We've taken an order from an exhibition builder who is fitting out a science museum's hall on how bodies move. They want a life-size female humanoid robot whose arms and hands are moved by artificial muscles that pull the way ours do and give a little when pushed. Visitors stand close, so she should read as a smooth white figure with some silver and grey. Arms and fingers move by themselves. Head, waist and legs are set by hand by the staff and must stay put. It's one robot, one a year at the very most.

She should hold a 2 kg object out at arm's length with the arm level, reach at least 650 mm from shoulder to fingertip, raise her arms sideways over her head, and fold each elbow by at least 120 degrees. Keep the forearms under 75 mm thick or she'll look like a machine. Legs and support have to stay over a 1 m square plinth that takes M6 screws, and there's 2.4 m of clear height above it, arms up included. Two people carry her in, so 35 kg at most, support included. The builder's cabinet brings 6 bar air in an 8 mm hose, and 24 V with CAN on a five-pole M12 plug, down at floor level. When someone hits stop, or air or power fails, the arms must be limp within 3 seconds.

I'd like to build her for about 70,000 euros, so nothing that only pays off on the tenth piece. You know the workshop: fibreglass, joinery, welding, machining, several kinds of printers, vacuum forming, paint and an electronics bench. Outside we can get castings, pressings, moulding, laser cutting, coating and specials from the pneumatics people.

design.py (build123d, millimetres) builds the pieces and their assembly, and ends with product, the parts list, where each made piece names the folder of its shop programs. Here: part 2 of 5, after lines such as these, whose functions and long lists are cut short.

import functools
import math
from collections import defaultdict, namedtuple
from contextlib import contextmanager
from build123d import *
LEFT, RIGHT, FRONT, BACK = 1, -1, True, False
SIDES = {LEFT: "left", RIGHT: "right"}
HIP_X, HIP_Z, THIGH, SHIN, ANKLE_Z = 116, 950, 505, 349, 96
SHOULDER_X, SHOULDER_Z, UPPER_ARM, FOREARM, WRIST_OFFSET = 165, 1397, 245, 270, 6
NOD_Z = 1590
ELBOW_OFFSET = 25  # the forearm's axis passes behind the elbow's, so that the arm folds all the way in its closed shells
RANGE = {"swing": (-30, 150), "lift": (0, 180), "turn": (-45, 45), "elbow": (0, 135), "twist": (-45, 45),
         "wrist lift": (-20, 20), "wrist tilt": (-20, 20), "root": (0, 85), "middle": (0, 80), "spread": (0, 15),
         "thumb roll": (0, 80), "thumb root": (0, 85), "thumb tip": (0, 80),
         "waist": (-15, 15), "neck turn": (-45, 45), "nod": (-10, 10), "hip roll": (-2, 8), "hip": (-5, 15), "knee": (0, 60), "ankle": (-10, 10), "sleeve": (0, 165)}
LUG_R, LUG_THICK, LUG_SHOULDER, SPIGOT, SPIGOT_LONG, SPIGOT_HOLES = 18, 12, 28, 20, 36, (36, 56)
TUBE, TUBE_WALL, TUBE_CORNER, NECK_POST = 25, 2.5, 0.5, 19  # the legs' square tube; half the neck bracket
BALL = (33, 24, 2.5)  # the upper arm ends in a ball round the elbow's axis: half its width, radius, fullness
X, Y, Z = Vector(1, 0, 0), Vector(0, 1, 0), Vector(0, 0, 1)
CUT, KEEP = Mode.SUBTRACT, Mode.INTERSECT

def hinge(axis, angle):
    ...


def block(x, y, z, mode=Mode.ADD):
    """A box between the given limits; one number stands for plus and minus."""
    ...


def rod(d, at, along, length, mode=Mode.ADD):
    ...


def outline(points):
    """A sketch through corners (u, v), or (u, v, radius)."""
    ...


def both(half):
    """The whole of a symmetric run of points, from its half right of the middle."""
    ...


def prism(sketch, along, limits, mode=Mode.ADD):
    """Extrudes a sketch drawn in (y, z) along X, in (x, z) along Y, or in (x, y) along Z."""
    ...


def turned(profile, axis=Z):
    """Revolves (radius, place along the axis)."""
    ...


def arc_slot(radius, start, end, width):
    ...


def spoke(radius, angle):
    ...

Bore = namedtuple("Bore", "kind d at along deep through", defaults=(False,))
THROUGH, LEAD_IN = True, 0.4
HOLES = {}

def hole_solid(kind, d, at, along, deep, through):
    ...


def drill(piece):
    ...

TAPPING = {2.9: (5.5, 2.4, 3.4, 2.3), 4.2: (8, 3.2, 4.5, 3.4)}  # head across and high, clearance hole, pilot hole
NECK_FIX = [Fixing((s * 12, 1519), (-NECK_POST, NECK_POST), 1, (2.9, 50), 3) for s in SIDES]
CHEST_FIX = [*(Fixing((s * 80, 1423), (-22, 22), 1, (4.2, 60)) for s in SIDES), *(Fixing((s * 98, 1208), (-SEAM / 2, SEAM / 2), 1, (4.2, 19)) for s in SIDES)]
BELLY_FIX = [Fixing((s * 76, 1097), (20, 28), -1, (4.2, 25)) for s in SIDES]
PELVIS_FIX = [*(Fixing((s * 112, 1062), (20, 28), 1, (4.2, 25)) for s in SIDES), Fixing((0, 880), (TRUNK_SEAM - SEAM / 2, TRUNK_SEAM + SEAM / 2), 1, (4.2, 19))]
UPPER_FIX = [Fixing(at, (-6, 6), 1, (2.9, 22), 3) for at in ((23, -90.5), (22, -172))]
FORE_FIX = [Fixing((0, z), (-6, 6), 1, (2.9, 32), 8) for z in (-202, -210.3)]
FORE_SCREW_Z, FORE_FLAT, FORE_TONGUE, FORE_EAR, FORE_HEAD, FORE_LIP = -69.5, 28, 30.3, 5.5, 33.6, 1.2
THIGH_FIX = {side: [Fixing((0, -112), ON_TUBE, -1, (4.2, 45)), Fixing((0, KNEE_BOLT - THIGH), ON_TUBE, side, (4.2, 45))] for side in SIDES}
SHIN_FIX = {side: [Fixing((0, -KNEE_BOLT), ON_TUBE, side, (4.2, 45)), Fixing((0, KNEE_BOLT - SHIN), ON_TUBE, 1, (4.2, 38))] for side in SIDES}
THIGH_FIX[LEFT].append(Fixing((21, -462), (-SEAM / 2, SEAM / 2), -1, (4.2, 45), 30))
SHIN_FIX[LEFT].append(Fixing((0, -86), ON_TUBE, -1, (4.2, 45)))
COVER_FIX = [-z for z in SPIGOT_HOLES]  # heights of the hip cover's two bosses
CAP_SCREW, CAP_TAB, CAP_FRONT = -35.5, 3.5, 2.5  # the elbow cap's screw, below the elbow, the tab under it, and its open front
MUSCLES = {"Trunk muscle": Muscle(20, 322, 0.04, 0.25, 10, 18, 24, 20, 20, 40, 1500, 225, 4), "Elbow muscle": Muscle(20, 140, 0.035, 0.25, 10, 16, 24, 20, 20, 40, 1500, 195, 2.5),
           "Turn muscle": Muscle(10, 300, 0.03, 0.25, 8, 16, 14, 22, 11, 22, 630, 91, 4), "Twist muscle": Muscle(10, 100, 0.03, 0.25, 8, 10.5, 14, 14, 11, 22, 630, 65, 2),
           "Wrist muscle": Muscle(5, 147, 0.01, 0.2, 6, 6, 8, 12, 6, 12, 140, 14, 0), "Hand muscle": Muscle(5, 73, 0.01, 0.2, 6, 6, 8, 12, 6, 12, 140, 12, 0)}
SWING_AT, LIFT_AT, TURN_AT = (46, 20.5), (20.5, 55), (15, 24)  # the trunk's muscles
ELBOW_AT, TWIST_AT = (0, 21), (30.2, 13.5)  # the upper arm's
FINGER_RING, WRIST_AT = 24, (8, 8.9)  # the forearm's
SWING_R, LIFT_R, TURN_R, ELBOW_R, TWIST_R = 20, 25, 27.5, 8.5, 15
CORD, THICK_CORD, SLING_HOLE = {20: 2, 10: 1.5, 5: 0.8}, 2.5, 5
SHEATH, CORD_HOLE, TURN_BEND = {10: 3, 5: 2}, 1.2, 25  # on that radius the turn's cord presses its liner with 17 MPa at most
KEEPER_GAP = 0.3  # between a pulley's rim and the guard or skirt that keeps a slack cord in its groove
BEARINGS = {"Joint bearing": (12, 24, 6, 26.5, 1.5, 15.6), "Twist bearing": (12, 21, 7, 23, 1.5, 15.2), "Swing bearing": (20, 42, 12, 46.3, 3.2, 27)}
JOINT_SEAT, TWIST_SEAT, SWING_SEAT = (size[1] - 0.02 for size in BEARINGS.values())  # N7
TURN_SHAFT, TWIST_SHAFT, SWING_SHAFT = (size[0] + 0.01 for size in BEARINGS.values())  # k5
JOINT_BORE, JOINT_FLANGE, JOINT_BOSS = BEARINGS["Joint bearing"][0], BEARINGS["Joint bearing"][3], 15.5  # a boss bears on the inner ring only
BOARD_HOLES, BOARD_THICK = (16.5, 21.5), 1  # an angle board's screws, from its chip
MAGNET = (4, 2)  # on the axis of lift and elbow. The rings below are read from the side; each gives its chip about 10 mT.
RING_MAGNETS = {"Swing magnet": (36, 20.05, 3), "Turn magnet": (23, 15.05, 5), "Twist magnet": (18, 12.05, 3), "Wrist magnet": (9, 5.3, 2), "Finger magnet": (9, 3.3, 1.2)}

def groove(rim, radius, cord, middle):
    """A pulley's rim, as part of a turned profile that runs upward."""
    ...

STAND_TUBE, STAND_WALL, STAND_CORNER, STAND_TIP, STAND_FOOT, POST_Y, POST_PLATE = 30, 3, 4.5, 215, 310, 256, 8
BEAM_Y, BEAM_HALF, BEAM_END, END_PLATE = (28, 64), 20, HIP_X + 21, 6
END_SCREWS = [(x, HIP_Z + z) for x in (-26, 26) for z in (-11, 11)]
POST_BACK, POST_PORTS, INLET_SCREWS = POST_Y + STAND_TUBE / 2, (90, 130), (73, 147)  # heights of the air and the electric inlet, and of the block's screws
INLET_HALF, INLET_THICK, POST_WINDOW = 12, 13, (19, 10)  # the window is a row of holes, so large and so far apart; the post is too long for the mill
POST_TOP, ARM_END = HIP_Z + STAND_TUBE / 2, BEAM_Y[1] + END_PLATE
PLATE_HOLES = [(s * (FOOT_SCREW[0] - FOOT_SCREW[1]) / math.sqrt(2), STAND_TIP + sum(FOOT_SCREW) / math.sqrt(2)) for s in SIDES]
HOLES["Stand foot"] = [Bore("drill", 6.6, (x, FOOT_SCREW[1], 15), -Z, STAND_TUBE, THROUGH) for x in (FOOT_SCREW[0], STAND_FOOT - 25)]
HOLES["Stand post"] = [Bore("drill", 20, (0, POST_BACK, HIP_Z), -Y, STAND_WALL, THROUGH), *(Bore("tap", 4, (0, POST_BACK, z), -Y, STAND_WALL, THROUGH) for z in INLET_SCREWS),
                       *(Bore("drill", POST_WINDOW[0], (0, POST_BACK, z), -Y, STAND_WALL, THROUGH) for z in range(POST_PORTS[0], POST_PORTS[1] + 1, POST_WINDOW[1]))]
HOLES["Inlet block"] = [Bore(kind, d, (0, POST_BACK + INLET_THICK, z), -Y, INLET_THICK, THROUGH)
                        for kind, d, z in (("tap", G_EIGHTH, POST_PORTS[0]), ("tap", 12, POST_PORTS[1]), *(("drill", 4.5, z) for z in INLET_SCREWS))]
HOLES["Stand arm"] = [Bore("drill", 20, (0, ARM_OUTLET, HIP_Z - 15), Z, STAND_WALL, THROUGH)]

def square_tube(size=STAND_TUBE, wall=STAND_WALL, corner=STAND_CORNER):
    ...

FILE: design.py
def make_inlet_block():
    with BuildPart() as inlet:
        prism(outline(both([(INLET_HALF, INLET_SCREWS[0] - 6, 3), (INLET_HALF, INLET_SCREWS[1] + 6, 3)])), Y, (POST_BACK, POST_BACK + INLET_THICK))
        drill("Inlet block")
    return inlet.part


def make_stand_arm():
    with BuildPart() as tube:
        prism(Pos(0, HIP_Z) * square_tube(), Y, (ARM_END, POST_Y + 15))
        prism(outline([(POST_Y + 15, POST_TOP), (POST_Y + 15, POST_TOP - STAND_TUBE), (POST_Y - 15, POST_TOP - STAND_TUBE)]), X, 20, CUT)
        drill("Stand arm")
    return tube.part


def make_post_plate():
    with BuildPart() as plate:
        prism(outline(both([(20, STAND_TIP + 20, 3), (53, STAND_TIP + 50, 5), (37, STAND_TIP + 71, 5)])), Z, (STAND_TUBE, STAND_TUBE + POST_PLATE))
        for x, y in PLATE_HOLES:
            rod(11, (x, y, STAND_TUBE), Z, POST_PLATE, CUT)
    return plate.part


def make_end_plate():
    with BuildPart() as plate:
        prism(outline(both([(36, HIP_Z + 22, 4), (36, HIP_Z - 22, 4)])), Y, (BEAM_Y[1], ARM_END))
        for x, z in END_SCREWS:
            rod(6.6, (x, BEAM_Y[1], z), Y, END_PLATE, CUT)
    return plate.part


# ---------------------------------------------------------------- hand-set pivots
LUG_GAP, STOP_R, SWIVEL_R, GROOVE_AT, GROOVE_D, SPIGOT_D = 0.5, 13, 15, 46, 16, 19.95
FLANGE, STOP_PIN, SWIVEL_PIN = 6, 6, 5  # the pins bear 100 N at the foot
LUG_HOLES = [Bore("drill", 4.5, (0, SPIGOT / 2, z), -Y, SPIGOT, THROUGH) for z in SPIGOT_HOLES]
HOLES["Pin lug"] = [*LUG_HOLES, Bore("drill", 8.4, (LUG_GAP, 0, 0), X, LUG_THICK, THROUGH), Bore("ream", STOP_PIN - 0.02, (LUG_GAP, 0, -STOP_R), X, LUG_THICK, THROUGH),
                    Bore("ream", SWIVEL_PIN - 0.02, (-SWIVEL_R, 0, LUG_SHOULDER), -Z, FLANGE, THROUGH)]
# Slotted lugs: the arcs, from +y toward +z, along which the other lug's pin passes. The hip's has one for each leg.
SLOTS = {"Hip lug": [RANGE["hip"], [180 - a for a in reversed(RANGE["hip"])]], "Knee lug": [[90 + a for a in RANGE["knee"]]], "Ankle lug": [[90 + a for a in RANGE["ankle"]]]}
for name in SLOTS:
    HOLES[name] = [*LUG_HOLES, Bore("drill", 8.4, (LUG_GAP, 0, 0), X, LUG_THICK, THROUGH)]
LUG_BAR, LUG_TOP = 45, LUG_SHOULDER + SPIGOT_LONG
LUG_TURNED = [(0, -LUG_R - 0.5), (LUG_BAR / 2, -LUG_R - 0.5), (LUG_BAR / 2, LUG_SHOULDER), (SPIGOT_D / 2, LUG_SHOULDER), (SPIGOT_D / 2, GROOVE_AT - 3.2), (GROOVE_D / 2, GROOVE_AT - 3.2),
              (GROOVE_D / 2, GROOVE_AT + 3.2), (SPIGOT_D / 2, GROOVE_AT + 3.2), (SPIGOT_D / 2, LUG_TOP - 1), (SPIGOT_D / 2 - 1, LUG_TOP), (0, LUG_TOP)]


def make_lug(name):
    """Its pivot is the X axis, its spigot points up, its blade lies toward +x."""
    with BuildPart() as lug:
        turned(LUG_TURNED)
        prism(outline(both([(LUG_R, LUG_TOP), (LUG_R, -LUG_R, LUG_R - 0.01)])), X, (-SWIVEL_R - SWIVEL_PIN, LUG_GAP + LUG_THICK), KEEP)
        block((-30, LUG_GAP), 30, (-30, LUG_SHOULDER - FLANGE), CUT)
        for start, end in SLOTS.get(name, ()):
            prism(arc_slot(STOP_R, start, end, STOP_PIN + 0.1), X, (0, LUG_GAP + 5), CUT)
        drill(name)
    return lug.part


def washer_turned(outside, bore, thick):
    return [(bore / 2, 0), (outside / 2, 0), (outside / 2, thick), (bore / 2, thick)]


def make_washer(outside, bore, thick):
    with BuildPart() as washer:
        turned(washer_turned(outside, bore, thick))
    return washer.part


TERMINAL_SCREWS = (-150, -260)
HOLES["Thigh tube"] = [*(Bore("drill", 4.5, (0, TUBE / 2, z), -Y, TUBE, THROUGH) for z in (*COVER_FIX, THIGH_FIX[LEFT][0].at[1], *(z - THIGH for z in SPIGOT_HOLES))),
                       *(Bore("drill", 5.5, (TUBE / 2, 0, z), -X, TUBE, THROUGH) for z in TERMINAL_SCREWS)]
HOLES["Shin tube"] = [Bore("drill", 4.5, (0, TUBE / 2, z), -Y, TUBE, THROUGH) for z in (*COVER_FIX, SHIN_FIX[LEFT][-1].at[1], *(z - SHIN for z in SPIGOT_HOLES))]
for name, length in (("Thigh tube", THIGH), ("Shin tube", SHIN)):  # each end is reamed H7 for its spigot, since the tube's raw bore may be under size
    HOLES[name] += [Bore("ream", SPIGOT, (0, 0, z), way, SPIGOT_LONG + 1) for z, way in ((-LUG_SHOULDER, -Z), (LUG_SHOULDER - length, Z))]


def make_leg_tube(name, length):
    with BuildPart() as tube:
        prism(square_tube(TUBE, TUBE_WALL, TUBE_CORNER), Z, (LUG_SHOULDER - length, -LUG_SHOULDER))
        add([hole_solid(*hole) for hole in HOLES[name] if hole.kind == "drill"], mode=CUT)
        with Locations(*(Plane(hole.at, z_dir=hole.along) for hole in HOLES[name] if hole.kind == "ream")):  # in a tube of the nominal size, the reaming leaves only its lead-in
            Cone(SPIGOT / 2 + LEAD_IN, SPIGOT / 2 - LEAD_IN, 2 * LEAD_IN, align=(Align.CENTER, Align.CENTER, Align.MIN), mode=CUT)
    return tube.part


# ---------------------------------------------------------------- trunk
BEAM_TOP, WAIST_D, SPINE_D, SPINE_BORE, WAIST_STOP_R, PLATE = HIP_Z + BEAM_HALF, 25, 34, 14, 19, 10
MUSCLE_PLATE_Z, SHOULDER_PLATE_Z = BEAM_TOP + 2, 1358  # undersides
DECK = SHOULDER_PLATE_Z + PLATE
# The muscles pull the plate's hub against the spine's shoulder. It slides on over the thinner journal, is bonded, and a cross pin clocks it.
MUSCLE_PLATE_TOP, HUB_TOP, HUB_D, HUB_BORE = MUSCLE_PLATE_Z + 12, MUSCLE_PLATE_Z + 22, 40, 30
HUB_PIN_Z = (MUSCLE_PLATE_TOP + HUB_TOP) / 2
BRACKET_SCREWS, DISTRIBUTOR_SCREWS = [(78, HIP_Z - 10), (78, HIP_Z + 10)], [(-13, 59), (13, 59)]
ROLL_PLAY = 2 * SWIVEL_R * math.sin(math.radians(RANGE["hip roll"][1] - RANGE["hip roll"][0]) / 4) * 2
ROLL_STOP = spoke(SWIVEL_R, sum(RANGE["hip roll"]) / 2)  # the middle of the hole in which the hip's pin plays
SPINE_SCREWS, NECK_SCREWS = [spoke(12, 60 * k) for k in range(6)], [(x, y) for x in (-15, 15) for y in (-15, 15)]
SWING_FACES = (55.5, 104.5)  # of the two bearings, whose snap rings bear on the housing
HOUSING_X, HOUSING_Y, HOUSING_TOP = tuple(x + s * BEARINGS["Swing bearing"][4] for x, s in zip(SWING_FACES, SIDES)), 26, 1430
HOUSING_SCREWS, TERMINAL_X, HAND_TERMINAL_SCREWS = [(x, y) for x in (65, 95) for y in (-20, 20)], 88, (-31, 31)
GUARD_SCREWS, GUARD_WALL, GUARD_HALF = [(65, -6), (65, 6)], 3, 6
# The lift's cords run bare over idlers of nine times their diameter: one in a post over each muscle, a pair on the neck bracket, which lead them into the swing's shaft,
# and a pair in the fork. The rims of each pair, and the post's roof, leave a gap of half a cord.
IDLER_R, IDLER_RIM, IDLER_WIDE, IDLER_SLOT, IDLER_PIN, IDLER_EAR, LIFT_CORD = 9, 10.6, 5, 2.7, (6, 20), 6, 2.1
IDLER_BUSH = (8, IDLER_PIN[0] + 0.04, IDLER_WIDE)  # PTFE on steel, which needs no grease: it bears 140 MPa in slow motion, and gets 90 at most
IDLER_APART, PAIR_X, PAIR_LUG = LIFT_CORD + IDLER_R, 23.5, 11
POST_SKEW, POST_HALF, POST_PIN_Z, POST_SCREWS = 8, 11.5, SHOULDER_Z - IDLER_R - DECK, [(-7.2, -5), (7.2, -5)]
HOLES["Pelvis beam"] = [
    Bore("ream", WAIST_D, (0, 0, BEAM_TOP), -Z, 2 * BEAM_HALF, THROUGH), Bore("ream", 3.98, (0, -WAIST_STOP_R, BEAM_TOP), -Z, 10.5), Bore("tap", 6, (0, -24, HIP_Z), Y, 12, THROUGH),
    *(Bore("tap", 6, (x, BEAM_Y[1], z), -Y, 12) for x, z in END_SCREWS), *(Bore("tap", 4, (x, y, HIP_Z - BEAM_HALF), Z, 8) for x, y in DISTRIBUTOR_SCREWS),
    *(hole for s in SIDES for hole in (
        Bore("ream", SPIGOT, (s * HIP_X, BEAM_Y[0], HIP_Z), Y, SPIGOT_LONG, THROUGH), Bore("tap", 6, (s * BEAM_END, GROOVE_AT, HIP_Z), X * -s, 11.5, THROUGH),
        Bore("flat", round(SWIVEL_PIN + ROLL_PLAY, 1), (s * (HIP_X + ROLL_STOP[0]), BEAM_Y[0], HIP_Z + ROLL_STOP[1]), Y, 5),
        *(Bore("tap", 5, (s * x, BEAM_Y[0], z), Y, 9) for x, z in BRACKET_SCREWS)))]
HOLES["Spine"] = [*(Bore("tap", 5, (x, y, SHOULDER_PLATE_Z), -Z, 13) for x, y in SPINE_SCREWS), Bore("ream", 5, (HUB_BORE / 2, 0, HUB_PIN_Z), -X, (HUB_BORE - SPINE_BORE) / 2 + 0.5, THROUGH)]


def quartered(at):
    return [(u * at[0], v * at[1]) for u in (1, -1) for v in (1, -1)]


def post_place(side, s):
    """An idler post stands over its muscle's cord, and leads it off toward its own -y."""
    return Pos(side * LIFT_AT[0], s * LIFT_AT[1], DECK) * hinge(Z, 90 - 90 * s - side * s * POST_SKEW)


POST_SPOTS = [tuple((post_place(side, s) * Pos(*at)).position)[:2] for side, s in quartered((1, 1)) for at in POST_SCREWS]
HOLES["Idler post"] = [Bore("ream", IDLER_PIN[0] - 0.02, (POST_HALF, -IDLER_R, POST_PIN_Z), -X, 2 * POST_HALF, THROUGH), *(Bore("tap", 5, (x, y, 0), Z, 13) for x, y in POST_SCREWS)]
HOLES["Muscle plate"] = [Bore("ream", HUB_BORE, (0, 0, HUB_TOP), -Z, HUB_TOP - MUSCLE_PLATE_Z, THROUGH), Bore("ream", 4.98, (HUB_D / 2, 0, HUB_PIN_Z), -X, (HUB_D - HUB_BORE) / 2 + 0.5, THROUGH),
                         *(Bore("tap", d, (x, y, MUSCLE_PLATE_TOP), -Z, MUSCLE_PLATE_TOP - MUSCLE_PLATE_Z, THROUGH) for d, at in ((10, SWING_AT), (10, LIFT_AT), (8, TURN_AT)) for x, y in quartered(at))]
HOLES["Shoulder plate"] = [
    Bore("drill", SPINE_BORE - 2, (0, 0, DECK), -Z, PLATE, THROUGH), *(Bore("drill", SLING_HOLE, (x, y, DECK), -Z, PLATE, THROUGH) for x, y in quartered(SWING_AT) + quartered(LIFT_AT)),
    *(hole for x, y in quartered(TURN_AT) for hole in (Bore("drill", 2, (x, y, DECK), -Z, PLATE, THROUGH), Bore("flat", SHEATH[10] + 0.2, (x, y, DECK), -Z, 5))),  # stops for the sheaths
    *(hole for x, y in SPINE_SCREWS for hole in (Bore("drill", 5.5, (x, y, DECK), -Z, PLATE, THROUGH), Bore("flat", 9.5, (x, y, DECK), -Z, 5.5))),
    *(Bore("drill", 4.5, (x, y, DECK), -Z, PLATE, THROUGH) for x, y in [*NECK_SCREWS, *((s * TERMINAL_X, y) for s in SIDES for y in HAND_TERMINAL_SCREWS)]),
    *(hole for x, y in [*((s * x, y) for s in SIDES for x, y in HOUSING_SCREWS), *POST_SPOTS] for hole in (
        Bore("drill", 5.5, (x, y, DECK), -Z, PLATE, THROUGH), Bore("flat", 9.5, (x, y, SHOULDER_PLATE_Z), Z, 5.5)))]  # heads lie sunk, clear of the muscles' ends
HOUSING_MID = sum(HOUSING_X) / 2
HOLES["Swing housing"] = [
    Bore("ream", SWING_SEAT, (HOUSING_X[1], 0, SHOULDER_Z), -X, HOUSING_X[1] - HOUSING_X[0], THROUGH), Bore("sink", SWING_SEAT, (HOUSING_X[0], 0, SHOULDER_Z), X, 0),
    *(Bore("tap", 5, (x, y, DECK), Z, 10) for x, y in HOUSING_SCREWS), Bore("drill", 4.5, (HOUSING_MID, HOUSING_Y, CHEST_FIX[0].at[1]), -Y, 2 * HOUSING_Y, THROUGH),
    *(Bore("tap", 3, (x, y, HOUSING_TOP), -Z, 7) for x, y in GUARD_SCREWS),
    Bore("drill", 6, (HOUSING_MID, HOUSING_Y, SHOULDER_Z), -Y, 6, THROUGH), *(Bore("tap", 2, (HOUSING_MID, HOUSING_Y, SHOULDER_Z - z), -Y, 5) for z in BOARD_HOLES)]
NECK_TOP, CROSS_Z = NOD_Z - LUG_SHOULDER, 1490
HOLES["Neck bracket"] = [Bore("ream", SPIGOT, (0, 0, NECK_TOP), -Z, SPIGOT_LONG + 1), Bore("tap", 6, (0, NECK_POST, NOD_Z - GROOVE_AT), -Y, 9.5, THROUGH),
                         *(Bore("tap", 4, (x, y, DECK), Z, 8) for x, y in NECK_SCREWS),
                         *(hole for x, y in quartered((PAIR_X, IDLER_APART)) for hole in (
                             Bore("drill", 8.8, (x, y, SHOULDER_Z - PAIR_LUG - 3), Z, 2.9), Bore("ream", IDLER_PIN[0] - 0.02, (x, y, SHOULDER_Z - PAIR_LUG), Z, 2 * PAIR_LUG + 0.5, THROUGH))),
                         *(Bore("drill", 3.4, (f.at[0], NECK_POST, f.at[1]), -Y, 2 * NECK_POST, THROUGH) for f in NECK_FIX)]


def make_pelvis_beam():
    front, back = BEAM_Y
    with BuildPart() as beam:
        prism(outline(both([(24, -24, 12), (24, front, 8), (BEAM_END, front, 1), (BEAM_END, back, 8)])), Z, (HIP_Z - BEAM_HALF, BEAM_TOP))
        for s in SIDES:
            prism(outline([(s * 38, front + 6, 7), (s * 38, back - 6, 7), (s * 68, back - 6, 7), (s * 68, front + 6, 7)]), Z, (HIP_Z - 15, BEAM_TOP), CUT)
        prism(outline(both([(17, 20, 7), (17, 54, 7)])), Z, (HIP_Z - 15, BEAM_TOP), CUT)
        drill("Pelvis beam")
    return beam.part


def make_belly_bracket():
    """Carries the shells of belly and pelvis."""
    (x0, z0), (x1, z1) = BELLY_FIX[0].at, PELVIS_FIX[0].at
    with BuildPart() as bracket:
        prism(outline([(x0 - 5, HIP_Z - 19, 3), (87, HIP_Z - 19, 3), (87, z1 - 22, 10), (x1 + 9, z1 - 9, 5), (x1 + 9, z1 + 9, 5), (87, z1 + 14, 10), (x0 + 9, z0 + 9, 5), (x0 - 7, z0 + 9, 5)]),
              Y, BELLY_FIX[0].frame)
        drill("Belly bracket")
    return bracket.part


HOLES["Belly bracket"] = [Bore("drill", d, (x, BEAM_Y[0], z), -Y, 8, THROUGH) for d, (x, z) in ((4.5, BELLY_FIX[0].at), (4.5, PELVIS_FIX[0].at), *((5.5, at) for at in BRACKET_SCREWS))]
SPINE_TURNED = [(SPINE_BORE / 2, HIP_Z - BEAM_HALF), (WAIST_D / 2 - 1, HIP_Z - BEAM_HALF), (WAIST_D / 2 - 0.025, HIP_Z - BEAM_HALF + 1), (WAIST_D / 2 - 0.025, HIP_Z - 3.2), (10.5, HIP_Z - 3.2),
                (10.5, HIP_Z + 3.2), (WAIST_D / 2 - 0.025, HIP_Z + 3.2), (WAIST_D / 2 - 0.025, MUSCLE_PLATE_Z), (HUB_BORE / 2 - 0.525, MUSCLE_PLATE_Z), (HUB_BORE / 2 - 0.025, MUSCLE_PLATE_Z + 0.5),
                (HUB_BORE / 2 - 0.025, HUB_TOP), (SPINE_D / 2, HUB_TOP), (SPINE_D / 2, SHOULDER_PLATE_Z), (SPINE_BORE / 2, SHOULDER_PLATE_Z)]


def make_spine():
    with BuildPart() as spine:
        turned(SPINE_TURNED)
        drill("Spine")
    return spine.part


def make_muscle_plate():
    with BuildPart() as plate:
        prism(outline(both([(29, 67, 12), (58, 32, 12), (58, -32, 12), (29, -67, 12)])), Z, (MUSCLE_PLATE_Z, MUSCLE_PLATE_TOP))
        rod(HUB_D, (0, 0, MUSCLE_PLATE_TOP), Z, HUB_TOP - MUSCLE_PLATE_TOP)
        prism(arc_slot(WAIST_STOP_R, *(270 + a for a in RANGE["waist"]), 4.1), Z, (MUSCLE_PLATE_Z, MUSCLE_PLATE_Z + 5), CUT)
        drill("Muscle plate")
    return plate.part


def make_shoulder_plate():
    with BuildPart() as plate:
        prism(outline(both([(33, 63, 8), (37, 37, 10), (106, 37, 6), (106, -37, 6), (37, -37, 10), (33, -63, 8)])), Z, (SHOULDER_PLATE_Z, DECK))
        drill("Shoulder plate")
    return plate.part


def make_swing_housing():
    neck = CHEST_FIX[0].frame[1]  # the chest's bosses bear here
    with BuildPart() as housing:
        prism(outline(both([(HOUSING_Y, DECK), (HOUSING_Y, SHOULDER_Z + 8, 8), (neck, SHOULDER_Z + 18, 8.5), (neck, HOUSING_TOP, 1)])), X, HOUSING_X)
        drill("Swing housing")
    return housing.part


def make_swing_guard():
    """An arch over the swing's pulley, whose legs lead the cords down to their holes."""
    inner, x, foot = SWING_RIM + KEEPER_GAP + 0.1, SWING_AT[0], DECK + 0.5
    with BuildPart() as guard:
        prism(outline(both([(inner + GUARD_WALL, foot), (inner + GUARD_WALL, HOUSING_TOP + GUARD_WALL, 18)])), X, (x - GUARD_HALF, x + GUARD_HALF))
        prism(slot_outline(inner, DECK, SHOULDER_Z + inner, inner - 0.01), X, 100, CUT)
        block((x, GUARD_SCREWS[0][0] + 5), 10, (HOUSING_TOP, HOUSING_TOP + GUARD_WALL))
        for at in GUARD_SCREWS:
            rod(3.2, (*at, HOUSING_TOP), Z, GUARD_WALL, CUT)
    return guard.part


def make_idler_post():
    roof = POST_PIN_Z + IDLER_RIM + CORD[20] / 2
    with BuildPart() as stand:
        prism(outline(both([(POST_HALF, 0), (POST_HALF, roof + 4, 4)])), Y, (-IDLER_R - 11, 1))
        prism(slot_outline(IDLER_SLOT, -1, roof, 1.55), Y, 30, CUT)
        drill("Idler post")
    return stand.part


def make_neck_bracket():
    """The dark cross at the throat."""
    with BuildPart() as bracket:
        low, high, out = SHOULDER_Z - PAIR_LUG, SHOULDER_Z + PAIR_LUG, PAIR_X + IDLER_EAR
        lug = [(NECK_POST, low, 2.6), (out, low, 2), (out, high, 2), (NECK_POST, high, 2.6)]  # for the lift's idlers
        arm = [(NECK_POST, DECK), *lug, (NECK_POST, CROSS_Z - 9, 6.5), (32, CROSS_Z - 9, 4), (32, CROSS_Z + 9, 4), (NECK_POST, CROSS_Z + 9, 6.5), (NECK_POST, NECK_TOP)]
        prism(outline(both(arm)), Y, NECK_POST)
        prism(outline(both([(7, DECK), (7, DECK + 20, 6.5)])), Y, NECK_POST, CUT)  # hose and cable leave the spine here
        for s in SIDES:
            prism(Pos(0, SHOULDER_Z) * Rot(0, 0, 90 * s) * slot_outline(IDLER_SLOT, out + 1, PAIR_X - IDLER_RIM - 2, IDLER_SLOT - 0.01), Y, NECK_POST, CUT)
        for low, high in ((high - 2, 1470), (1478, 1508)):
            prism(outline(both([(13, low, 6.5), (13, high, 6.5)])), Y, (-NECK_POST, 11), CUT)
        prism(arc_slot(SWIVEL_R, *(180 + a for a in RANGE["neck turn"]), SWIVEL_PIN + 0.1), Z, (NECK_TOP - 5, NECK_TOP), CUT)
        drill("Neck bracket")
    return bracket.part


# ---------------------------------------------------------------- shoulder, about its centre, x outward
CHEEK, FLANGE_SUNK = (15.5, 21), 1  # a fork's cheeks; the flanges of their bearings lie in recesses
BEARING_OUT = CHEEK[1] - FLANGE_SUNK + BEARINGS["Joint bearing"][4]
SWING_BORE, FORK_R, FORK_THROAT, PULLEY_BORE = 9, 15.5, -29, 20.04
SHAFT_END, SHAFT_SHOULDER = 35 - SHOULDER_X, SWING_FACES[1] - SHOULDER_X
PULLEY_X = (38 - SHOULDER_X, SWING_FACES[0] - SHOULDER_X)
KEY, KEY_LONG, KEY_X, KEYWAY = 6, 14, sum(PULLEY_X) / 2, 12.8  # DIN 6885
IDLER_AT = (-36.4, IDLER_APART)  # their rims nearly touch the drum's, so that a slack cord is fed back into its groove
FORK_BACK, FORK_EAR, FORK_NECK, FORK_COLLAR = SHAFT_SHOULDER + 4, IDLER_APART + IDLER_EAR, 12, 11.7
SLEEVE_SCREWS = [(FORK_BACK + 4.5, y) for y in (-6.5, 6.5)]
DRUM_HALF, DRUM_FLAT, DRUM_SEAT = 15, -21, 13
ANCHOR_ANGLES, ANCHOR_R = (-40, 220), 22  # the pins round which the eyes of the lift's cords lie
DRUM_SCREWS, CAP_SCREWS, CAP_SCREW_Z = quartered((13, 10)), quartered((16, 9)), DRUM_SEAT + 3
FORK_TURNED = [(SWING_BORE / 2, SHAFT_END), (SWING_SHAFT / 2 - 0.5, SHAFT_END), (SWING_SHAFT / 2, SHAFT_END + 0.5), (SWING_SHAFT / 2, PULLEY_X[0] - 1.3), (9.5, PULLEY_X[0] - 1.3), (9.5, PULLEY_X[0]),
               (SWING_SHAFT / 2, PULLEY_X[0]), (SWING_SHAFT / 2, SHAFT_SHOULDER), (FORK_COLLAR, SHAFT_SHOULDER), (FORK_COLLAR, FORK_BACK), (27.5, FORK_BACK), (27.5, FORK_R + 0.5), (SWING_BORE / 2, FORK_R + 0.5)]
SWING_MID, SWING_RIM = SWING_AT[0] - SHOULDER_X, SWING_R + 5
PULLEY_TURNED = [(PULLEY_BORE / 2 + 0.5, PULLEY_X[0]), (SWING_RIM, PULLEY_X[0]), *groove(SWING_RIM, SWING_R, THICK_CORD, SWING_MID),
                 (SWING_RIM, PULLEY_X[1] - 1), (12, PULLEY_X[1] - 1), (12, PULLEY_X[1]), (PULLEY_BORE / 2 + 0.5, PULLEY_X[1]), (PULLEY_BORE / 2, PULLEY_X[1] - 0.5), (PULLEY_BORE / 2, PULLEY_X[0] + 0.5)]
DRUM_RIM = [(LIFT_R + 2, -DRUM_HALF), *groove(LIFT_R + 2, LIFT_R, CORD[20], 0), (LIFT_R + 2, DRUM_HALF)]
DRUM_TURNED = [(0, -CHEEK[0]), (JOINT_BOSS / 2, -CHEEK[0]), (JOINT_BOSS / 2, -DRUM_HALF), *DRUM_RIM, (JOINT_BOSS / 2, DRUM_HALF), (JOINT_BOSS / 2, CHEEK[0]), (0, CHEEK[0])]
CAP_TURNED = [(0, -DRUM_HALF), *DRUM_RIM, (0, DRUM_HALF)]
IDLER_TURNED = [(0, -IDLER_WIDE / 2), (IDLER_RIM, -IDLER_WIDE / 2), *groove(IDLER_RIM, IDLER_R, CORD[20], 0), (IDLER_RIM, IDLER_WIDE / 2), (0, IDLER_WIDE / 2)]
PIVOT_SHANK, PIVOT_THREAD, PIVOT_RELIEF, PIVOT_HEAD, PIVOT_R = 7.5, 8.5, 1.5, 4, JOINT_BORE / 2 - 0.01
PIVOT_TURNED = [(0, -PIVOT_SHANK - PIVOT_THREAD), (2.4, -PIVOT_SHANK - PIVOT_THREAD), (3, 0.6 - PIVOT_SHANK - PIVOT_THREAD), (3, -PIVOT_SHANK - PIVOT_RELIEF), (2.3, -PIVOT_SHANK - PIVOT_RELIEF), (2.3, -PIVOT_SHANK),
                (PIVOT_R - 0.3, -PIVOT_SHANK), (PIVOT_R, 0.3 - PIVOT_SHANK), (PIVOT_R, 0), (JOINT_BOSS / 2, 0), (JOINT_BOSS / 2, PIVOT_HEAD), (0, PIVOT_HEAD)]


def cheek_seat(centre, way, deep):
    """For a joint bearing in the cheek on that side of the centre. deep: 0 where it is reamed from the other cheek."""
    face = Vector(centre) + way * CHEEK[1]
    return [Bore("flat", JOINT_FLANGE + 0.2, tuple(face), -way, FLANGE_SUNK), Bore("ream" if deep else "sink", JOINT_SEAT, tuple(face - way * FLANGE_SUNK), -way, deep, bool(deep))]


HOLES["Swing fork"] = [*cheek_seat((0, 0, 0), Y, 2 * (CHEEK[1] - FLANGE_SUNK)), *cheek_seat((0, 0, 0), -Y, 0), Bore("drill", SWING_BORE, (SHAFT_END, 0, 0), X, SHAFT_SHOULDER - SHAFT_END, THROUGH),
                       *(Bore("ream", IDLER_PIN[0] - 0.02, (IDLER_AT[0], IDLER_PIN[1] / 2, s * IDLER_AT[1]), -Y, IDLER_PIN[1], THROUGH) for s in SIDES),
                       *(Bore("flat", IDLER_PIN[0] + 2, (IDLER_AT[0], y, z), Y * math.copysign(1, -y), CHEEK[1] - IDLER_PIN[1] / 2) for y, z in quartered((CHEEK[1], IDLER_AT[1]))),
                       *(Bore("tap", 2, (-x, CHEEK[1], 0), -Y, CHEEK[1] - CHEEK[0], THROUGH) for x in BOARD_HOLES), *(Bore("tap", 3, (x, y, FORK_EAR), -Z, 7) for x, y in SLEEVE_SCREWS)]
SWING_EYE, EYE_POCKET = sum(RANGE["swing"]) / 2, 10  # the eyes of the swing's two cords lie round a pin this far ahead of the key; a place on each side serves left and right
HOLES["Swing pulley"] = [hole for way in (Vector(0, *spoke(1, s * SWING_EYE)) for s in SIDES) for hole in (
    Bore("ream", 3.98, tuple(way * SWING_R + X * PULLEY_X[0]), X, PULLEY_X[1] - 1 - PULLEY_X[0], THROUGH), Bore("flat", EYE_POCKET, tuple(way * SWING_RIM + X * SWING_MID), -way, EYE_POCKET))]
HOLES["Lift drum"] = [Bore("seat", JOINT_SEAT, (0, 0, DRUM_FLAT), Z, 5), Bore("seat", JOINT_SEAT, (0, 0, DRUM_SEAT), -Z, 5), Bore("drill", 13, (0, 0, DRUM_SEAT - 5), -Z, DRUM_SEAT - DRUM_FLAT - 10, THROUGH),
                      *(hole for way in (Vector(u, 0, v) for u, v in (spoke(1, a) for a in ANCHOR_ANGLES)) for hole in (
                          Bore("ream", 2.98, tuple(way * ANCHOR_R + Y * DRUM_HALF), -Y, 2 * DRUM_HALF, THROUGH), Bore("flat", 7, tuple(way * (LIFT_R + 2)), -way, LIFT_R + 6 - ANCHOR_R))),
                      *(Bore("tap", 3, (x, y, DRUM_FLAT), Z, 7) for x, y in DRUM_SCREWS), *(Bore("tap", 3, (x, y, DRUM_SEAT), -Z, 7) for x, y in CAP_SCREWS),
                      *(hole for s in SIDES for hole in (Bore("tap", 6, (0, s * CHEEK[0], 0), Y * -s, 10, THROUGH), Bore("flat", JOINT_BORE, (0, s * CHEEK[0], 0), Y * -s, 1.7)))]
HOLES["Drum cap"] = [Bore("flat", JOINT_FLANGE + 0.1, (0, 0, DRUM_SEAT), Z, 1.7), Bore("flat", 16.5, (0, 0, DRUM_SEAT), Z, 7.2),
                     *(hole for x, y in CAP_SCREWS for hole in (Bore("drill", 3.4, (x, y, DRUM_SEAT), Z, CAP_SCREW_Z - DRUM_SEAT + 1, THROUGH), Bore("flat", 6, (x, y, LIFT_R), -Z, LIFT_R - CAP_SCREW_Z)))]
HOLES["Idler"] = [Bore("ream", IDLER_BUSH[0] - 0.02, (0, 0, IDLER_WIDE / 2), -Z, IDLER_WIDE + 1, THROUGH)]
HOLES["Pivot screw"] = [Bore("flat", MAGNET[0] + 0.1, (0, 0, PIVOT_HEAD), -Z, MAGNET[1])]
SLEEVE_PLATE_Z, TURN_Z, TURN_EAR, TURN_EAR_Y, TURN_RIM = (-27, DRUM_FLAT), -31, (-23, -17), TURN_R + 0.5, TURN_R + 1.5
TURN_SKIRT, TURN_HEM = (TURN_RIM + KEEPER_GAP, TURN_RIM + 2.5), TURN_Z - 1.8
TURN_CHIP = (0, 21)
HOLES["Sleeve plate"] = [
    Bore("drill", 24, (0, 0, SLEEVE_PLATE_Z[0]), Z, 6, THROUGH), Bore("flat", JOINT_FLANGE + 0.5, (0, 0, DRUM_FLAT), -Z, 1.7), *(Bore("tap", 2, (-x, TURN_CHIP[1], DRUM_FLAT), -Z, 6, THROUGH) for x in BOARD_HOLES),
    *(hole for x, y in DRUM_SCREWS for hole in (Bore("drill", 3.4, (x, y, SLEEVE_PLATE_Z[0]), Z, 6, THROUGH), Bore("flat", 6, (x, y, SLEEVE_PLATE_Z[0]), Z, 3.2))),
    *(hole for s in SIDES for hole in (Bore("drill", 2, (TURN_EAR[0], s * TURN_EAR_Y, TURN_Z), X, 7.5, THROUGH), Bore("flat", SHEATH[10] + 0.2, (TURN_EAR[0], s * TURN_EAR_Y, TURN_Z), X, 3)))]

def make_swing_fork():
    side = [(SHAFT_END, FORK_NECK), (FORK_BACK, FORK_NECK), (FORK_BACK, FORK_EAR, 1), (FORK_THROAT, FORK_EAR), (0, FORK_R), (FORK_R, FORK_R, FORK_R - 0.01)]
    plan = [(SHAFT_END, FORK_NECK), (IDLER_AT[0] + 0.5, FORK_NECK, 3.2), (FORK_THROAT - 2, CHEEK[1]), (20, CHEEK[1]), (20, CHEEK[0]), (FORK_THROAT, CHEEK[0], 3.2)]
    with BuildPart() as fork:
        turned(FORK_TURNED, X)
        prism(outline([*side, *((x, -z, *r) for x, z, *r in reversed(side))]), Y, CHEEK[1], KEEP)
        prism(outline([*plan, *((x, -y, *r) for x, y, *r in reversed(plan))]), Z, 20, KEEP)
        prism(Rot(0, 0, -90) * slot_outline(IDLER_SLOT, 0, IDLER_AT[0] - IDLER_RIM - 2, IDLER_SLOT - 0.01), Z, 20, CUT)
        with BuildSketch(Plane.XY.offset(SWING_SHAFT / 2 - 3.5)):
            with Locations((KEY_X, 0)):
                SlotOverall(KEY_LONG, KEY)
        extrude(amount=KEY, mode=CUT)
        drill("Swing fork")
    return fork.part


def make_swing_pulley():
    with BuildPart() as pulley:
        turned(PULLEY_TURNED, X)
        block(PULLEY_X, (0, KEYWAY), KEY / 2, CUT)
        drill("Swing pulley")
    return pulley.part


def make_turned(profile):
    with BuildPart() as piece:
        turned(profile)
    return piece.part


def make_lift_drum():
    with BuildPart() as drum:
        turned(DRUM_TURNED, Y)
        block(30, 20, (DRUM_FLAT, DRUM_SEAT), KEEP)
        drill("Lift drum")
    return drum.part


def make_drum_cap():
    """Carries the cord's groove over the turn's upper bearing, on whose flange it is centred."""
    with BuildPart() as cap:
        turned(CAP_TURNED, Y)
        block(30, 20, (DRUM_SEAT, 30), KEEP)
        drill("Drum cap")
    return cap.part


def make_pivot_screw():
    with BuildPart() as screw:
        turned(PIVOT_TURNED)
        for s in SIDES:
            block((s * 6.5, s * 9), 9, (0.8, PIVOT_HEAD), CUT)  # spanner flats
        drill("Pivot screw")
    return screw.part


def make_sleeve_plate():
    """Under the drum, inside the sleeve: it carries the turn's angle board and the stops of its sheaths. Its skirt closes the groove of the turn's pulley."""
    (inner, outer), (back, ear), (low, top) = TURN_SKIRT, TURN_EAR, SLEEVE_PLATE_Z

    def round_ended(start, radius):
        return Rot(0, 0, -90) * slot_outline(radius, start, radius, radius - 0.01)

    with BuildPart() as plate:
        prism(round_ended(back, outer), Z, (TURN_HEM, top))
        prism(round_ended(ear + 3, inner), Z, (TURN_HEM, low), CUT)
        mouth = [(ear + 4, inner), (ear, inner, 1.6), (ear, TURN_EAR_Y - 3), (back - 1, TURN_EAR_Y - 3)]
        prism(outline([*mouth, *((x, -y, *r) for x, y, *r in reversed(mouth))]), Z, (TURN_HEM, low), CUT)
        for s in SIDES:
            block(TURN_EAR, (s * (TURN_EAR_Y - 3), s * outer), (TURN_Z - 3, TURN_HEM))
        drill("Sleeve plate")
    return plate.part


# ---------------------------------------------------------------- upper arm, about the shoulder's centre, x toward the body
HEAD_PLATE, HEAD_BOSS, BONE_HALF, BONE_END, OUTER_BONE = (-41, -35), -66, 6, 15.5, 26
# Each bone is held at the head and at the tie by one screw between two hardened pins; the closed frame bears the turn's torque.
BONE_SCREWS, BONE_PINS, TIE = (-55.5, -211), (-7, 7), (-221, -191)
GUARD_SCREW_Z, TROUGH_FOOT, GUARD_HORN = 20.6, 16, 14  # the elbow guard's screw and troughs, above the elbow's axis; half its depth
TURN_EYE = (-25, 0, TURN_Z - 2)  # the turn's cords are hitched round a pin in a pocket, which the sleeve plate covers
TWIST_STOP, TURN_TOP = (-187, -181), DRUM_SEAT + 1.55  # the washer seats on the spindle, and leaves the bearings 0.05 of play
ARM_HEAD_TURNED = [(0, HEAD_BOSS), (42, HEAD_BOSS), (42, HEAD_PLATE[1]), (TURN_RIM, HEAD_PLATE[1]), *groove(TURN_RIM, TURN_R, CORD[10], TURN_Z), (TURN_RIM, TURN_Z + 3), (7.5, TURN_Z + 3),
                   (7.5, DRUM_FLAT - 1.5), (TURN_SHAFT / 2, DRUM_FLAT - 1.5), (TURN_SHAFT / 2, -4), (5, -4), (5, 4), (TURN_SHAFT / 2, 4),  # necked for the tips of the pivot screws
                   (TURN_SHAFT / 2, TURN_TOP - 0.4), (TURN_SHAFT / 2 - 0.4, TURN_TOP), (0, TURN_TOP)]


def bone_holes(x, way, z, deep=0):
    """For one screw and two pins: in a block, or, so deep, through a bone."""
    screw = Bore("drill", 4.5, (x, 0, z), way, deep, THROUGH) if deep else Bore("tap", 4, (x, 0, z), way, 8)
    return [screw, *(Bore("ream", 3.02, (x, 0, z + off), way, deep, THROUGH) if deep else Bore("ream", 2.98, (x, 0, z + off), way, 7) for off in BONE_PINS)]


HOLES["Bone tie"] = [*(Bore("tap", 4, (s * CHEEK[0], 0, BONE_SCREWS[1]), X * -s, 8) for s in SIDES),
                     *(Bore("ream", 2.98, (CHEEK[0], 0, BONE_SCREWS[1] + off), -X, 2 * CHEEK[0], THROUGH) for off in BONE_PINS)]
HOLES["Arm head"] = [Bore("tap", 6, (0, 0, TURN_TOP), -Z, 12), Bore("flat", 9, (*TURN_EYE[:2], TURN_Z + 3), -Z, 5), Bore("ream", 2.98, TURN_EYE, -Z, TURN_EYE[2] - HEAD_PLATE[0], THROUGH),
                     *(Bore("tap", 10, (ELBOW_AT[0], s * ELBOW_AT[1], HEAD_PLATE[0]), Z, TURN_Z + 3 - HEAD_PLATE[0], THROUGH) for s in SIDES),
                     *(Bore("tap", 8, (TWIST_AT[0], s * TWIST_AT[1], HEAD_PLATE[0]), Z, HEAD_PLATE[1] - HEAD_PLATE[0], THROUGH) for s in SIDES),
                     *(hole for s in SIDES for hole in bone_holes(s * CHEEK[0], X * -s, BONE_SCREWS[0]))]
HOLES["Inner bone"] = [*cheek_seat((0, 0, -UPPER_ARM), X, 4.5), *(hole for z in BONE_SCREWS for hole in bone_holes(CHEEK[1], -X, z, 5.5)),
                       *(hole for s in SIDES for hole in (Bore("drill", 2, (TWIST_AT[0], s * TWIST_AT[1], TWIST_STOP[0]), Z, 6, THROUGH),
                                                          Bore("flat", SHEATH[10] + 0.2, (TWIST_AT[0], s * TWIST_AT[1], TWIST_STOP[0]), Z, 3))),
                       Bore("drill", TAPPING[2.9][2], (CHEEK[1], 0, GUARD_SCREW_Z - UPPER_ARM), -X, 5.5, THROUGH)]
HOLES["Outer bone"] = [*cheek_seat((0, 0, -UPPER_ARM), -X, 4.5), *(Bore("tap", 2, (-CHEEK[1], 0, z - UPPER_ARM), X, 5.5, THROUGH) for z in BOARD_HOLES),
                       *bone_holes(-OUTER_BONE, X, BONE_SCREWS[0], 10.5), Bore("flat", 7.5, (-OUTER_BONE, 0, BONE_SCREWS[0]), X, 5), *bone_holes(-CHEEK[1], X, BONE_SCREWS[1], 5.5),
                       *(Bore("drill", 3.4, (-f.at[0], BONE_HALF, f.at[1]), -Y, 2 * BONE_HALF, THROUGH) for f in UPPER_FIX)]


def make_arm_head():
    """Spindle and pulley of the shoulder's turn, and the plate from which the upper arm's muscles and bones hang."""
    side = [(-OUTER_BONE, 8, 3), (-9, 29, 9), (8, 29, 9), (37.5, 19.5, 7)]
    with BuildPart() as head:
        turned(ARM_HEAD_TURNED)
        with BuildSketch(Plane.XY.offset(HEAD_BOSS)):
            Rectangle(100, 100)
            add(outline([*side, *((x, -y, r) for x, y, r in reversed(side))]), mode=CUT)
            Circle(TURN_RIM, mode=CUT)
        extrude(amount=HEAD_PLATE[1] - HEAD_BOSS, mode=CUT)
        with BuildSketch(Plane.XY.offset(HEAD_BOSS)):
            Rectangle(100, 100)
            Rectangle(2 * CHEEK[0], 2 * BONE_HALF, mode=CUT)
        extrude(amount=HEAD_PLATE[0] - HEAD_BOSS, mode=CUT)
        drill("Arm head")
    return head.part


def bone_outline():
    with BuildSketch() as sketch:
        add(outline(both([(BONE_HALF, HEAD_PLATE[0]), (BONE_HALF, -UPPER_ARM)])))
        with Locations((0, -UPPER_ARM)):
            Circle(BONE_END)
        fillet(sketch.vertices().group_by(Axis.Y)[-2], 6)
    return sketch.sketch


def make_bone_tie():
    with BuildPart() as tie:
        block(CHEEK[0], BONE_HALF, TIE)
        drill("Bone tie")
    return tie.part


def make_inner_bone():
    with BuildPart() as bone:
        prism(bone_outline(), X, CHEEK)
        (low, high), ear = TWIST_STOP, TWIST_AT[1] + 3.5
        prism(outline(both([(BONE_HALF, high + 8), (BONE_HALF, high, 5.2), (ear, high), (ear, low), (BONE_HALF, low, 5.2), (BONE_HALF, low - 8)])), X, CHEEK)
        block((CHEEK[0], TWIST_AT[0] + 3.5), ear, TWIST_STOP)  # stops for the twist's sheaths
        drill("Inner bone")
    return bone.part


def make_outer_bone():
    with BuildPart() as bone:
        prism(bone_outline(), X, (-OUTER_BONE, -CHEEK[0]))
        block((-30, -CHEEK[1]), 20, (-300, -200), CUT)
        drill("Outer bone")
    return bone.part


# ---------------------------------------------------------------- elbow and forearm, about the elbow
ELBOW_SLOT, ELBOW_FLOOR, ELBOW_FOOT, ELBOW_HUB, ELBOW_RIM = 11.7, -26.5, -49.5, 13, 17.5
TWIST_Z, TWIST_CHIP, TWIST_RIM = ELBOW_FOOT - 5, -21.5, TWIST_R + 1.5
TWIST_SKIRT = (TWIST_RIM + KEEPER_GAP, TWIST_RIM + 2.5)
ELBOW_CRANK = (13.5, -25)  # radius and angle of the pin through fork and pulley; a cord lies on the hub while its muscle is long, and then lifts off and pulls on the pin
TWIST_TOP = ELBOW_FLOOR + 1.55 + RING_MAGNETS["Twist magnet"][2]
ANCHOR_PLATE, GUIDE_PLATE, WRIST_GUIDE, ROD_D, ROD_END, ROD_SOCKET = (-72.5, -66.5), (-177, -171), (-248, -244), 9, 8, 14
GUIDE_RIM, ADJUSTER, ADJUSTER_OUT = FINGER_RING + 3.5, (3, 8, 4, 3.5), 2  # a sheath adjuster's thread, its length, head across flats and long; it can be screwed out by 3 more
WRIST_HALF, WRIST_SHANK, WRIST_EYE, WRIST_SLOT, WRIST_CHEEK, WRIST_PIN = 6, 5.9, 5.5, 5.5, 9, 5
CROSS_HALF, CROSS_HUB = WRIST_SLOT - 0.1, 6.9  # along the lift's pin and along the tilt's
# Each wrist cord is knotted through a peg and wound on it; the peg is turned to tighten it, and a thin nut locks it.
LIFT_PEG, TILT_PEG = (20, 3.5), (20, -2)  # from their axes
PEG_D, PEG_LONG, PEG_PLAIN, PEG_HEAD, PEG_EYE = 5, 23, 8, (9, 2.5), 6
PEG_TURNED = [(0, -PEG_LONG), (PEG_D / 2 - 0.5, -PEG_LONG), (PEG_D / 2, 0.5 - PEG_LONG), (PEG_D / 2, 0), (PEG_HEAD[0] / 2, 0), (PEG_HEAD[0] / 2, PEG_HEAD[1]), (0, PEG_HEAD[1])]
EYELET = (4, 4, 1.5, 5.5, 1.5)  # ceramic, where the wrist's cords bend out of the collar: outside, length, bore, flange across and thick
WRIST_MAGNET = RING_MAGNETS["Wrist magnet"]
ROD_PINS = (ANCHOR_PLATE[1] + 4, GUIDE_PLATE[0] - 7)
FINGER_SPOTS = [spoke(FINGER_RING, 15 + 30 * k) for k in range(12)]
WRIST_SPOTS = [(u * WRIST_AT[0], v * WRIST_AT[1]) for u, v in ((1, 1), (-1, 1), (-1, -1), (1, -1))]
# The elbow's pulley is faced to fit its fork's slot, and the two pivot screws clamp the ears on it.
ELBOW_PULLEY_TURNED = [(0, -ELBOW_SLOT + 0.02), (ELBOW_RIM, -ELBOW_SLOT + 0.02), *groove(ELBOW_RIM, ELBOW_R, THICK_CORD, 0), (ELBOW_RIM, ELBOW_SLOT - 0.02), (0, ELBOW_SLOT - 0.02)]
SPINDLE_TURNED = [(0, ANCHOR_PLATE[0]), (FINGER_RING + 4.6, ANCHOR_PLATE[0]), (FINGER_RING + 4.6, ANCHOR_PLATE[1]), (6.5, ANCHOR_PLATE[1]), (6.5, TWIST_Z - 2.5), (TWIST_RIM, TWIST_Z - 2.5),
                  *groove(TWIST_RIM, TWIST_R, CORD[10], TWIST_Z), (TWIST_RIM, TWIST_Z + 2.5), (7.5, TWIST_Z + 2.5), (7.5, ELBOW_FOOT - 1.5), (TWIST_SHAFT / 2, ELBOW_FOOT - 1.5),
                  (TWIST_SHAFT / 2, TWIST_TOP - 0.4), (TWIST_SHAFT / 2 - 0.4, TWIST_TOP), (0, TWIST_TOP)]
ROD_TOP, ROD_FOOT, ROD_R = ANCHOR_PLATE[0] + ROD_SOCKET - 0.5, GUIDE_PLATE[0] - ROD_SOCKET + 0.5, ROD_END / 2 - 0.01
ROD_TURNED = [(0, ROD_FOOT), (ROD_R - 0.5, ROD_FOOT), (ROD_R, ROD_FOOT + 0.5), (ROD_R, GUIDE_PLATE[1]), (ROD_D / 2, GUIDE_PLATE[1]), (ROD_D / 2, ANCHOR_PLATE[0]), (ROD_R, ANCHOR_PLATE[0]),
              (ROD_R, ROD_TOP - 0.5), (ROD_R - 0.5, ROD_TOP), (0, ROD_TOP)]
WRIST_END, WRIST_WAIST = -FOREARM - WRIST_EYE, FORE_FIX[0].at[1] + 5
WRIST_FORK_TURNED = [(0, WRIST_END - 0.5), (11, WRIST_END - 0.5), (11, WRIST_GUIDE[0]), (15, WRIST_GUIDE[0]), (15, WRIST_GUIDE[1]), (6.5, WRIST_GUIDE[1]), (6.5, WRIST_WAIST),
                     (WRIST_SHANK, WRIST_WAIST + 1), (WRIST_SHANK, GUIDE_PLATE[0]), (0, GUIDE_PLATE[0])]
HOLES["Elbow pulley"] = [Bore("tap", 6, (ELBOW_SLOT - 0.02, 0, 0), -X, 2 * ELBOW_SLOT - 0.04, THROUGH), Bore("ream", 3.98, (ELBOW_SLOT - 0.02, *spoke(*ELBOW_CRANK)), -X, 2 * ELBOW_SLOT - 0.04, THROUGH),
                         Bore("drill", EYE_POCKET, (0, *spoke(ELBOW_RIM, ELBOW_CRANK[1])), Vector(0, *spoke(-1, ELBOW_CRANK[1])), 7)]
HOLES["Elbow fork"] = [Bore("seat", JOINT_SEAT, (0, ELBOW_OFFSET, ELBOW_FOOT), Z, 5), Bore("ream", TWIST_SEAT, (0, ELBOW_OFFSET, ELBOW_FOOT), Z, ELBOW_FLOOR - ELBOW_FOOT, THROUGH),
                       Bore("drill", 6.2, (CHEEK[0], 0, 0), -X, 2 * CHEEK[0], THROUGH),
                       *(Bore("flat", JOINT_BORE, (s * CHEEK[0], 0, 0), X * -s, 1.7) for s in SIDES), Bore("ream", 4, (DRUM_HALF, *spoke(*ELBOW_CRANK)), -X, 2 * DRUM_HALF, THROUGH),
                       *(Bore(kind, d, (s * DRUM_HALF, ELBOW_OFFSET + t * TWIST_R, TWIST_Z), X * -s, *deep) for s, t in quartered((1, 1))
                         for kind, d, *deep in (("drill", 2, 10.5, THROUGH), ("flat", SHEATH[10] + 0.2, 3))),  # stops for the twist's sheaths
                       *(Bore("tap", 2, (s * DRUM_HALF, ELBOW_OFFSET, TWIST_CHIP - z), X * -s, 4.7, THROUGH) for s in SIDES for z in BOARD_HOLES),
                       Bore("tap", 3, (0, ELBOW_OFFSET + DRUM_HALF, CAP_SCREW), -Y, 4.7, THROUGH)]
HOLES["Twist spindle"] = [Bore("tap", 6, (0, 0, TWIST_TOP), -Z, 12), Bore("ream", ROD_END, (0, 0, ANCHOR_PLATE[0]), Z, ROD_SOCKET), Bore("ream", 2.98, (6.5, 0, ROD_PINS[0]), -X, 13, THROUGH),
                          *(Bore("drill", 2, (x, 1.2 - TWIST_R, TWIST_Z + 2.5), -Z, 5, THROUGH) for x in (-2, 2)),  # one for each cord, which is knotted under it
                          *(Bore("tap", 6, (x, y, ANCHOR_PLATE[0]), Z, 6, THROUGH) for x, y in FINGER_SPOTS + WRIST_SPOTS),
                          *(Bore("tap", 3, (0, s * FORE_FLAT, FORE_SCREW_Z), Y * -s, 7.5) for s in SIDES)]
HOLES["Forearm rod"] = [Bore("ream", 3, (ROD_END / 2, 0, z), -X, ROD_END, THROUGH) for z in ROD_PINS]
GUIDE_THICK = GUIDE_PLATE[1] - GUIDE_PLATE[0]  # it bears the push of all twelve sheaths
HOLES["Guide plate"] = [Bore("ream", ROD_END - 0.06, (0, 0, GUIDE_PLATE[1]), -Z, GUIDE_THICK, THROUGH), *(Bore("tap", ADJUSTER[0], (x, y, GUIDE_PLATE[0]), Z, GUIDE_THICK, THROUGH) for x, y in FINGER_SPOTS),
                        *(Bore("drill", MUSCLES["Wrist muscle"].thick + 0.5, (x, y, GUIDE_PLATE[0]), Z, GUIDE_THICK, THROUGH) for x, y in WRIST_SPOTS)]
HOLES["Wrist fork"] = [Bore("ream", ROD_END, (0, 0, GUIDE_PLATE[0]), -Z, ROD_SOCKET), Bore("ream", 2.98, (WRIST_SHANK, 0, ROD_PINS[1]), -X, 2 * WRIST_SHANK, THROUGH),
                       *(Bore("tap", 2, (WRIST_CHEEK, 0, z - FOREARM), -X, 5) for z in BOARD_HOLES),
                       Bore("ream", WRIST_PIN - 0.02, (WRIST_CHEEK, 0, -FOREARM), -X, 2 * WRIST_CHEEK, THROUGH), *(Bore("drill", 3.4, (WRIST_HALF, 0, f.at[1]), -X, 2 * WRIST_HALF, THROUGH) for f in FORE_FIX),
                       *(Bore("drill", EYELET[0] + 0.1, (x, y, WRIST_GUIDE[0]), Z, WRIST_GUIDE[1] - WRIST_GUIDE[0], THROUGH) for x, y in WRIST_SPOTS)]
HOLES["Wrist cross"] = [Bore("ream", WRIST_PIN + 0.05, (-CROSS_HALF, 0, 0), X, 2 * CROSS_HALF, THROUGH), Bore("flat", WRIST_MAGNET[0] + 0.1, (CROSS_HALF, 0, 0), -X, WRIST_MAGNET[2]),
                        *(Bore("flat", WRIST_MAGNET[0] + 0.1, (0, s * CROSS_HUB, -WRIST_OFFSET), Y * -s, WRIST_MAGNET[2]) for s in SIDES),
                        Bore("ream", WRIST_PIN - 0.02, (0, CROSS_HUB - WRIST_MAGNET[2], -WRIST_OFFSET), -Y, 2 * (CROSS_HUB - WRIST_MAGNET[2]), THROUGH),
                        *(Bore("tap", PEG_D, (CROSS_HALF, s * LIFT_PEG[0], LIFT_PEG[1]), -X, 2 * CROSS_HALF, THROUGH) for s in SIDES)]
HOLES["Cord peg"] = [Bore("drill", CORD_HOLE, (PEG_D / 2, 0, -PEG_EYE), -X, PEG_D, THROUGH)]


def make_elbow_fork():
    """Alike on both sides, so that it serves both arms. Its skirt closes the groove of the twist's pulley."""
    (inner, outer), front, back, hem, top = TWIST_SKIRT, ELBOW_OFFSET - DRUM_HALF, ELBOW_OFFSET + DRUM_HALF, TWIST_Z - 3, ELBOW_FOOT + 3
    with BuildPart() as fork:
        prism(outline([(-ELBOW_HUB, ELBOW_HUB, 12), (7, ELBOW_HUB, 12), (back, -23, 6), (back, top + 4, 5.2), (ELBOW_OFFSET + outer, top),
                       (ELBOW_OFFSET - outer, top), (front, top + 4, 5.2), (front, -24, 6), (-ELBOW_HUB, -7, 10)]), X, DRUM_HALF)
        rod(JOINT_BOSS, (-CHEEK[0], 0, 0), X, 2 * CHEEK[0])
        side = [(DRUM_HALF, outer), (DRUM_HALF, 11.8, 3.2), (outer, 5.4, 12)]
        prism(Pos(0, ELBOW_OFFSET) * outline(both([*side, *((x, -y, *r) for x, y, *r in reversed(side))])), Z, (hem, top))
        rod(2 * inner, (0, ELBOW_OFFSET, ELBOW_FOOT), -Z, ELBOW_FOOT - hem, CUT)
        block(ELBOW_SLOT, 40, (ELBOW_FLOOR, 20), CUT)
        drill("Elbow fork")
    return fork.part


def make_elbow_guard():
    """The middle of the elbow's ball. It closes the pulley's groove, with a window for each cord; its horns straddle the tie, and the muscles' ends slide in their troughs."""
    inner, (low, high), end, wide = ELBOW_RIM + KEEPER_GAP, (z + UPPER_ARM for z in TIE), MUSCLES["Elbow muscle"].cap / 2 + 0.3, ELBOW_SLOT - 0.3
    trough = make_turned([(0, TROUGH_FOOT), (end / 2, TROUGH_FOOT), (end, TROUGH_FOOT + end / 2), (end, high), (0, high)])
    with BuildPart() as guard:
        rod(2 * BALL[1] - 1, (-wide, 0, 0), X, 2 * wide)
        block(wide, GUARD_HORN, (0, high))
        block((0, CHEEK[0]), BONE_HALF, (inner + 0.2, low))
        block(CHEEK[0], BONE_HALF + 0.15, (low, high), CUT)
        rod(2 * inner, (-CHEEK[0], 0, 0), X, 2 * CHEEK[0], CUT)
        for s in SIDES:
            add(Pos(0, s * ELBOW_AT[1], 0) * trough, mode=CUT)
            prism(outline([(0, 0), *((s * y, z) for y, z in (spoke(28, a) for a in (8, 54)))]), X, 2, CUT)
        rod(TAPPING[2.9][3], (CHEEK[0], 0, GUARD_SCREW_Z), -X, 10, CUT)
    return guard.part


def make_drilled(name, profile, axis=Z):
    with BuildPart() as piece:
        turned(profile, axis)
        drill(name)
    return piece.part


def make_twist_spindle():
    with BuildPart() as spindle:
        turned(SPINDLE_TURNED)
        block(30, FORE_FLAT, 100, KEEP)
        drill("Twist spindle")
    return spindle.part


def make_guide_plate():
    with BuildPart() as plate:
        rod(2 * GUIDE_RIM, (0, 0, GUIDE_PLATE[0]), Z, GUIDE_THICK)
        for s in SIDES:
            rod(5, (s * (GUIDE_RIM - 1), 0, GUIDE_PLATE[0]), Z, GUIDE_THICK, CUT)  # for the hand's cable
        drill("Guide plate")
    return plate.part


def make_wrist_fork():
    """Its collar guides the cords of the wrist, and is notched for the lift's angle board."""
    with BuildPart() as fork:
        turned(WRIST_FORK_TURNED)
        prism(outline(both([(16, GUIDE_PLATE[0]), (16, WRIST_GUIDE[0]), (WRIST_EYE, WRIST_GUIDE[0]), (WRIST_EYE, WRIST_END, WRIST_EYE - 0.01)])), X, 16, KEEP)
        for s in SIDES:
            block((s * WRIST_HALF, s * 16), 16, (WRIST_GUIDE[1], GUIDE_PLATE[0]), CUT)
            block((s * WRIST_CHEEK, s * 16), 16, (WRIST_END, WRIST_GUIDE[0]), CUT)
        block((WRIST_CHEEK, 16), WRIST_EYE, WRIST_GUIDE, CUT)
        prism(slot_outline(WRIST_SLOT, WRIST_END - 1, 14.5 - FOREARM, 3.2), Y, WRIST_HALF, CUT)
        drill("Wrist fork")
    return fork.part


def make_wrist_cross():
    """Its two horns reach over the palm's plates, and carry the pegs of the lift's cords."""
    (y, z), eye, top, under = LIFT_PEG, 4.5, 8.5, 4
    with BuildPart() as cross:
        prism(outline(both([(y + eye, top, eye), (y + eye, z - eye, eye), (y - eye, z - eye, 3), (y - eye, under, 1.6), (CROSS_HUB, under, 1.6), (CROSS_HUB, -WRIST_OFFSET - WRIST_EYE)])), X, CROSS_HALF)
        drill("Wrist cross")
    return cross.part


def make_cord_peg():
    with BuildPart() as peg:
        turned(PEG_TURNED)
        for s in SIDES:
            block((s * 3.5, s * 5), 5, (0.5, PEG_HEAD[1]), CUT)  # spanner flats
        drill("Cord peg")
    return peg.part


# ---------------------------------------------------------------- hand: the left one, about the wrist's tilt axis, thumb toward -x, palm toward +y
# A link's first pin is the X axis; it hangs down and closes toward +y. Sizes of the links
LINK_HALF, LINK_R, TONGUE, FORK_SLOT, NOTCH, FINGER_PIN = 7, 5.5, 4.7, 4.8, 6.5, 3
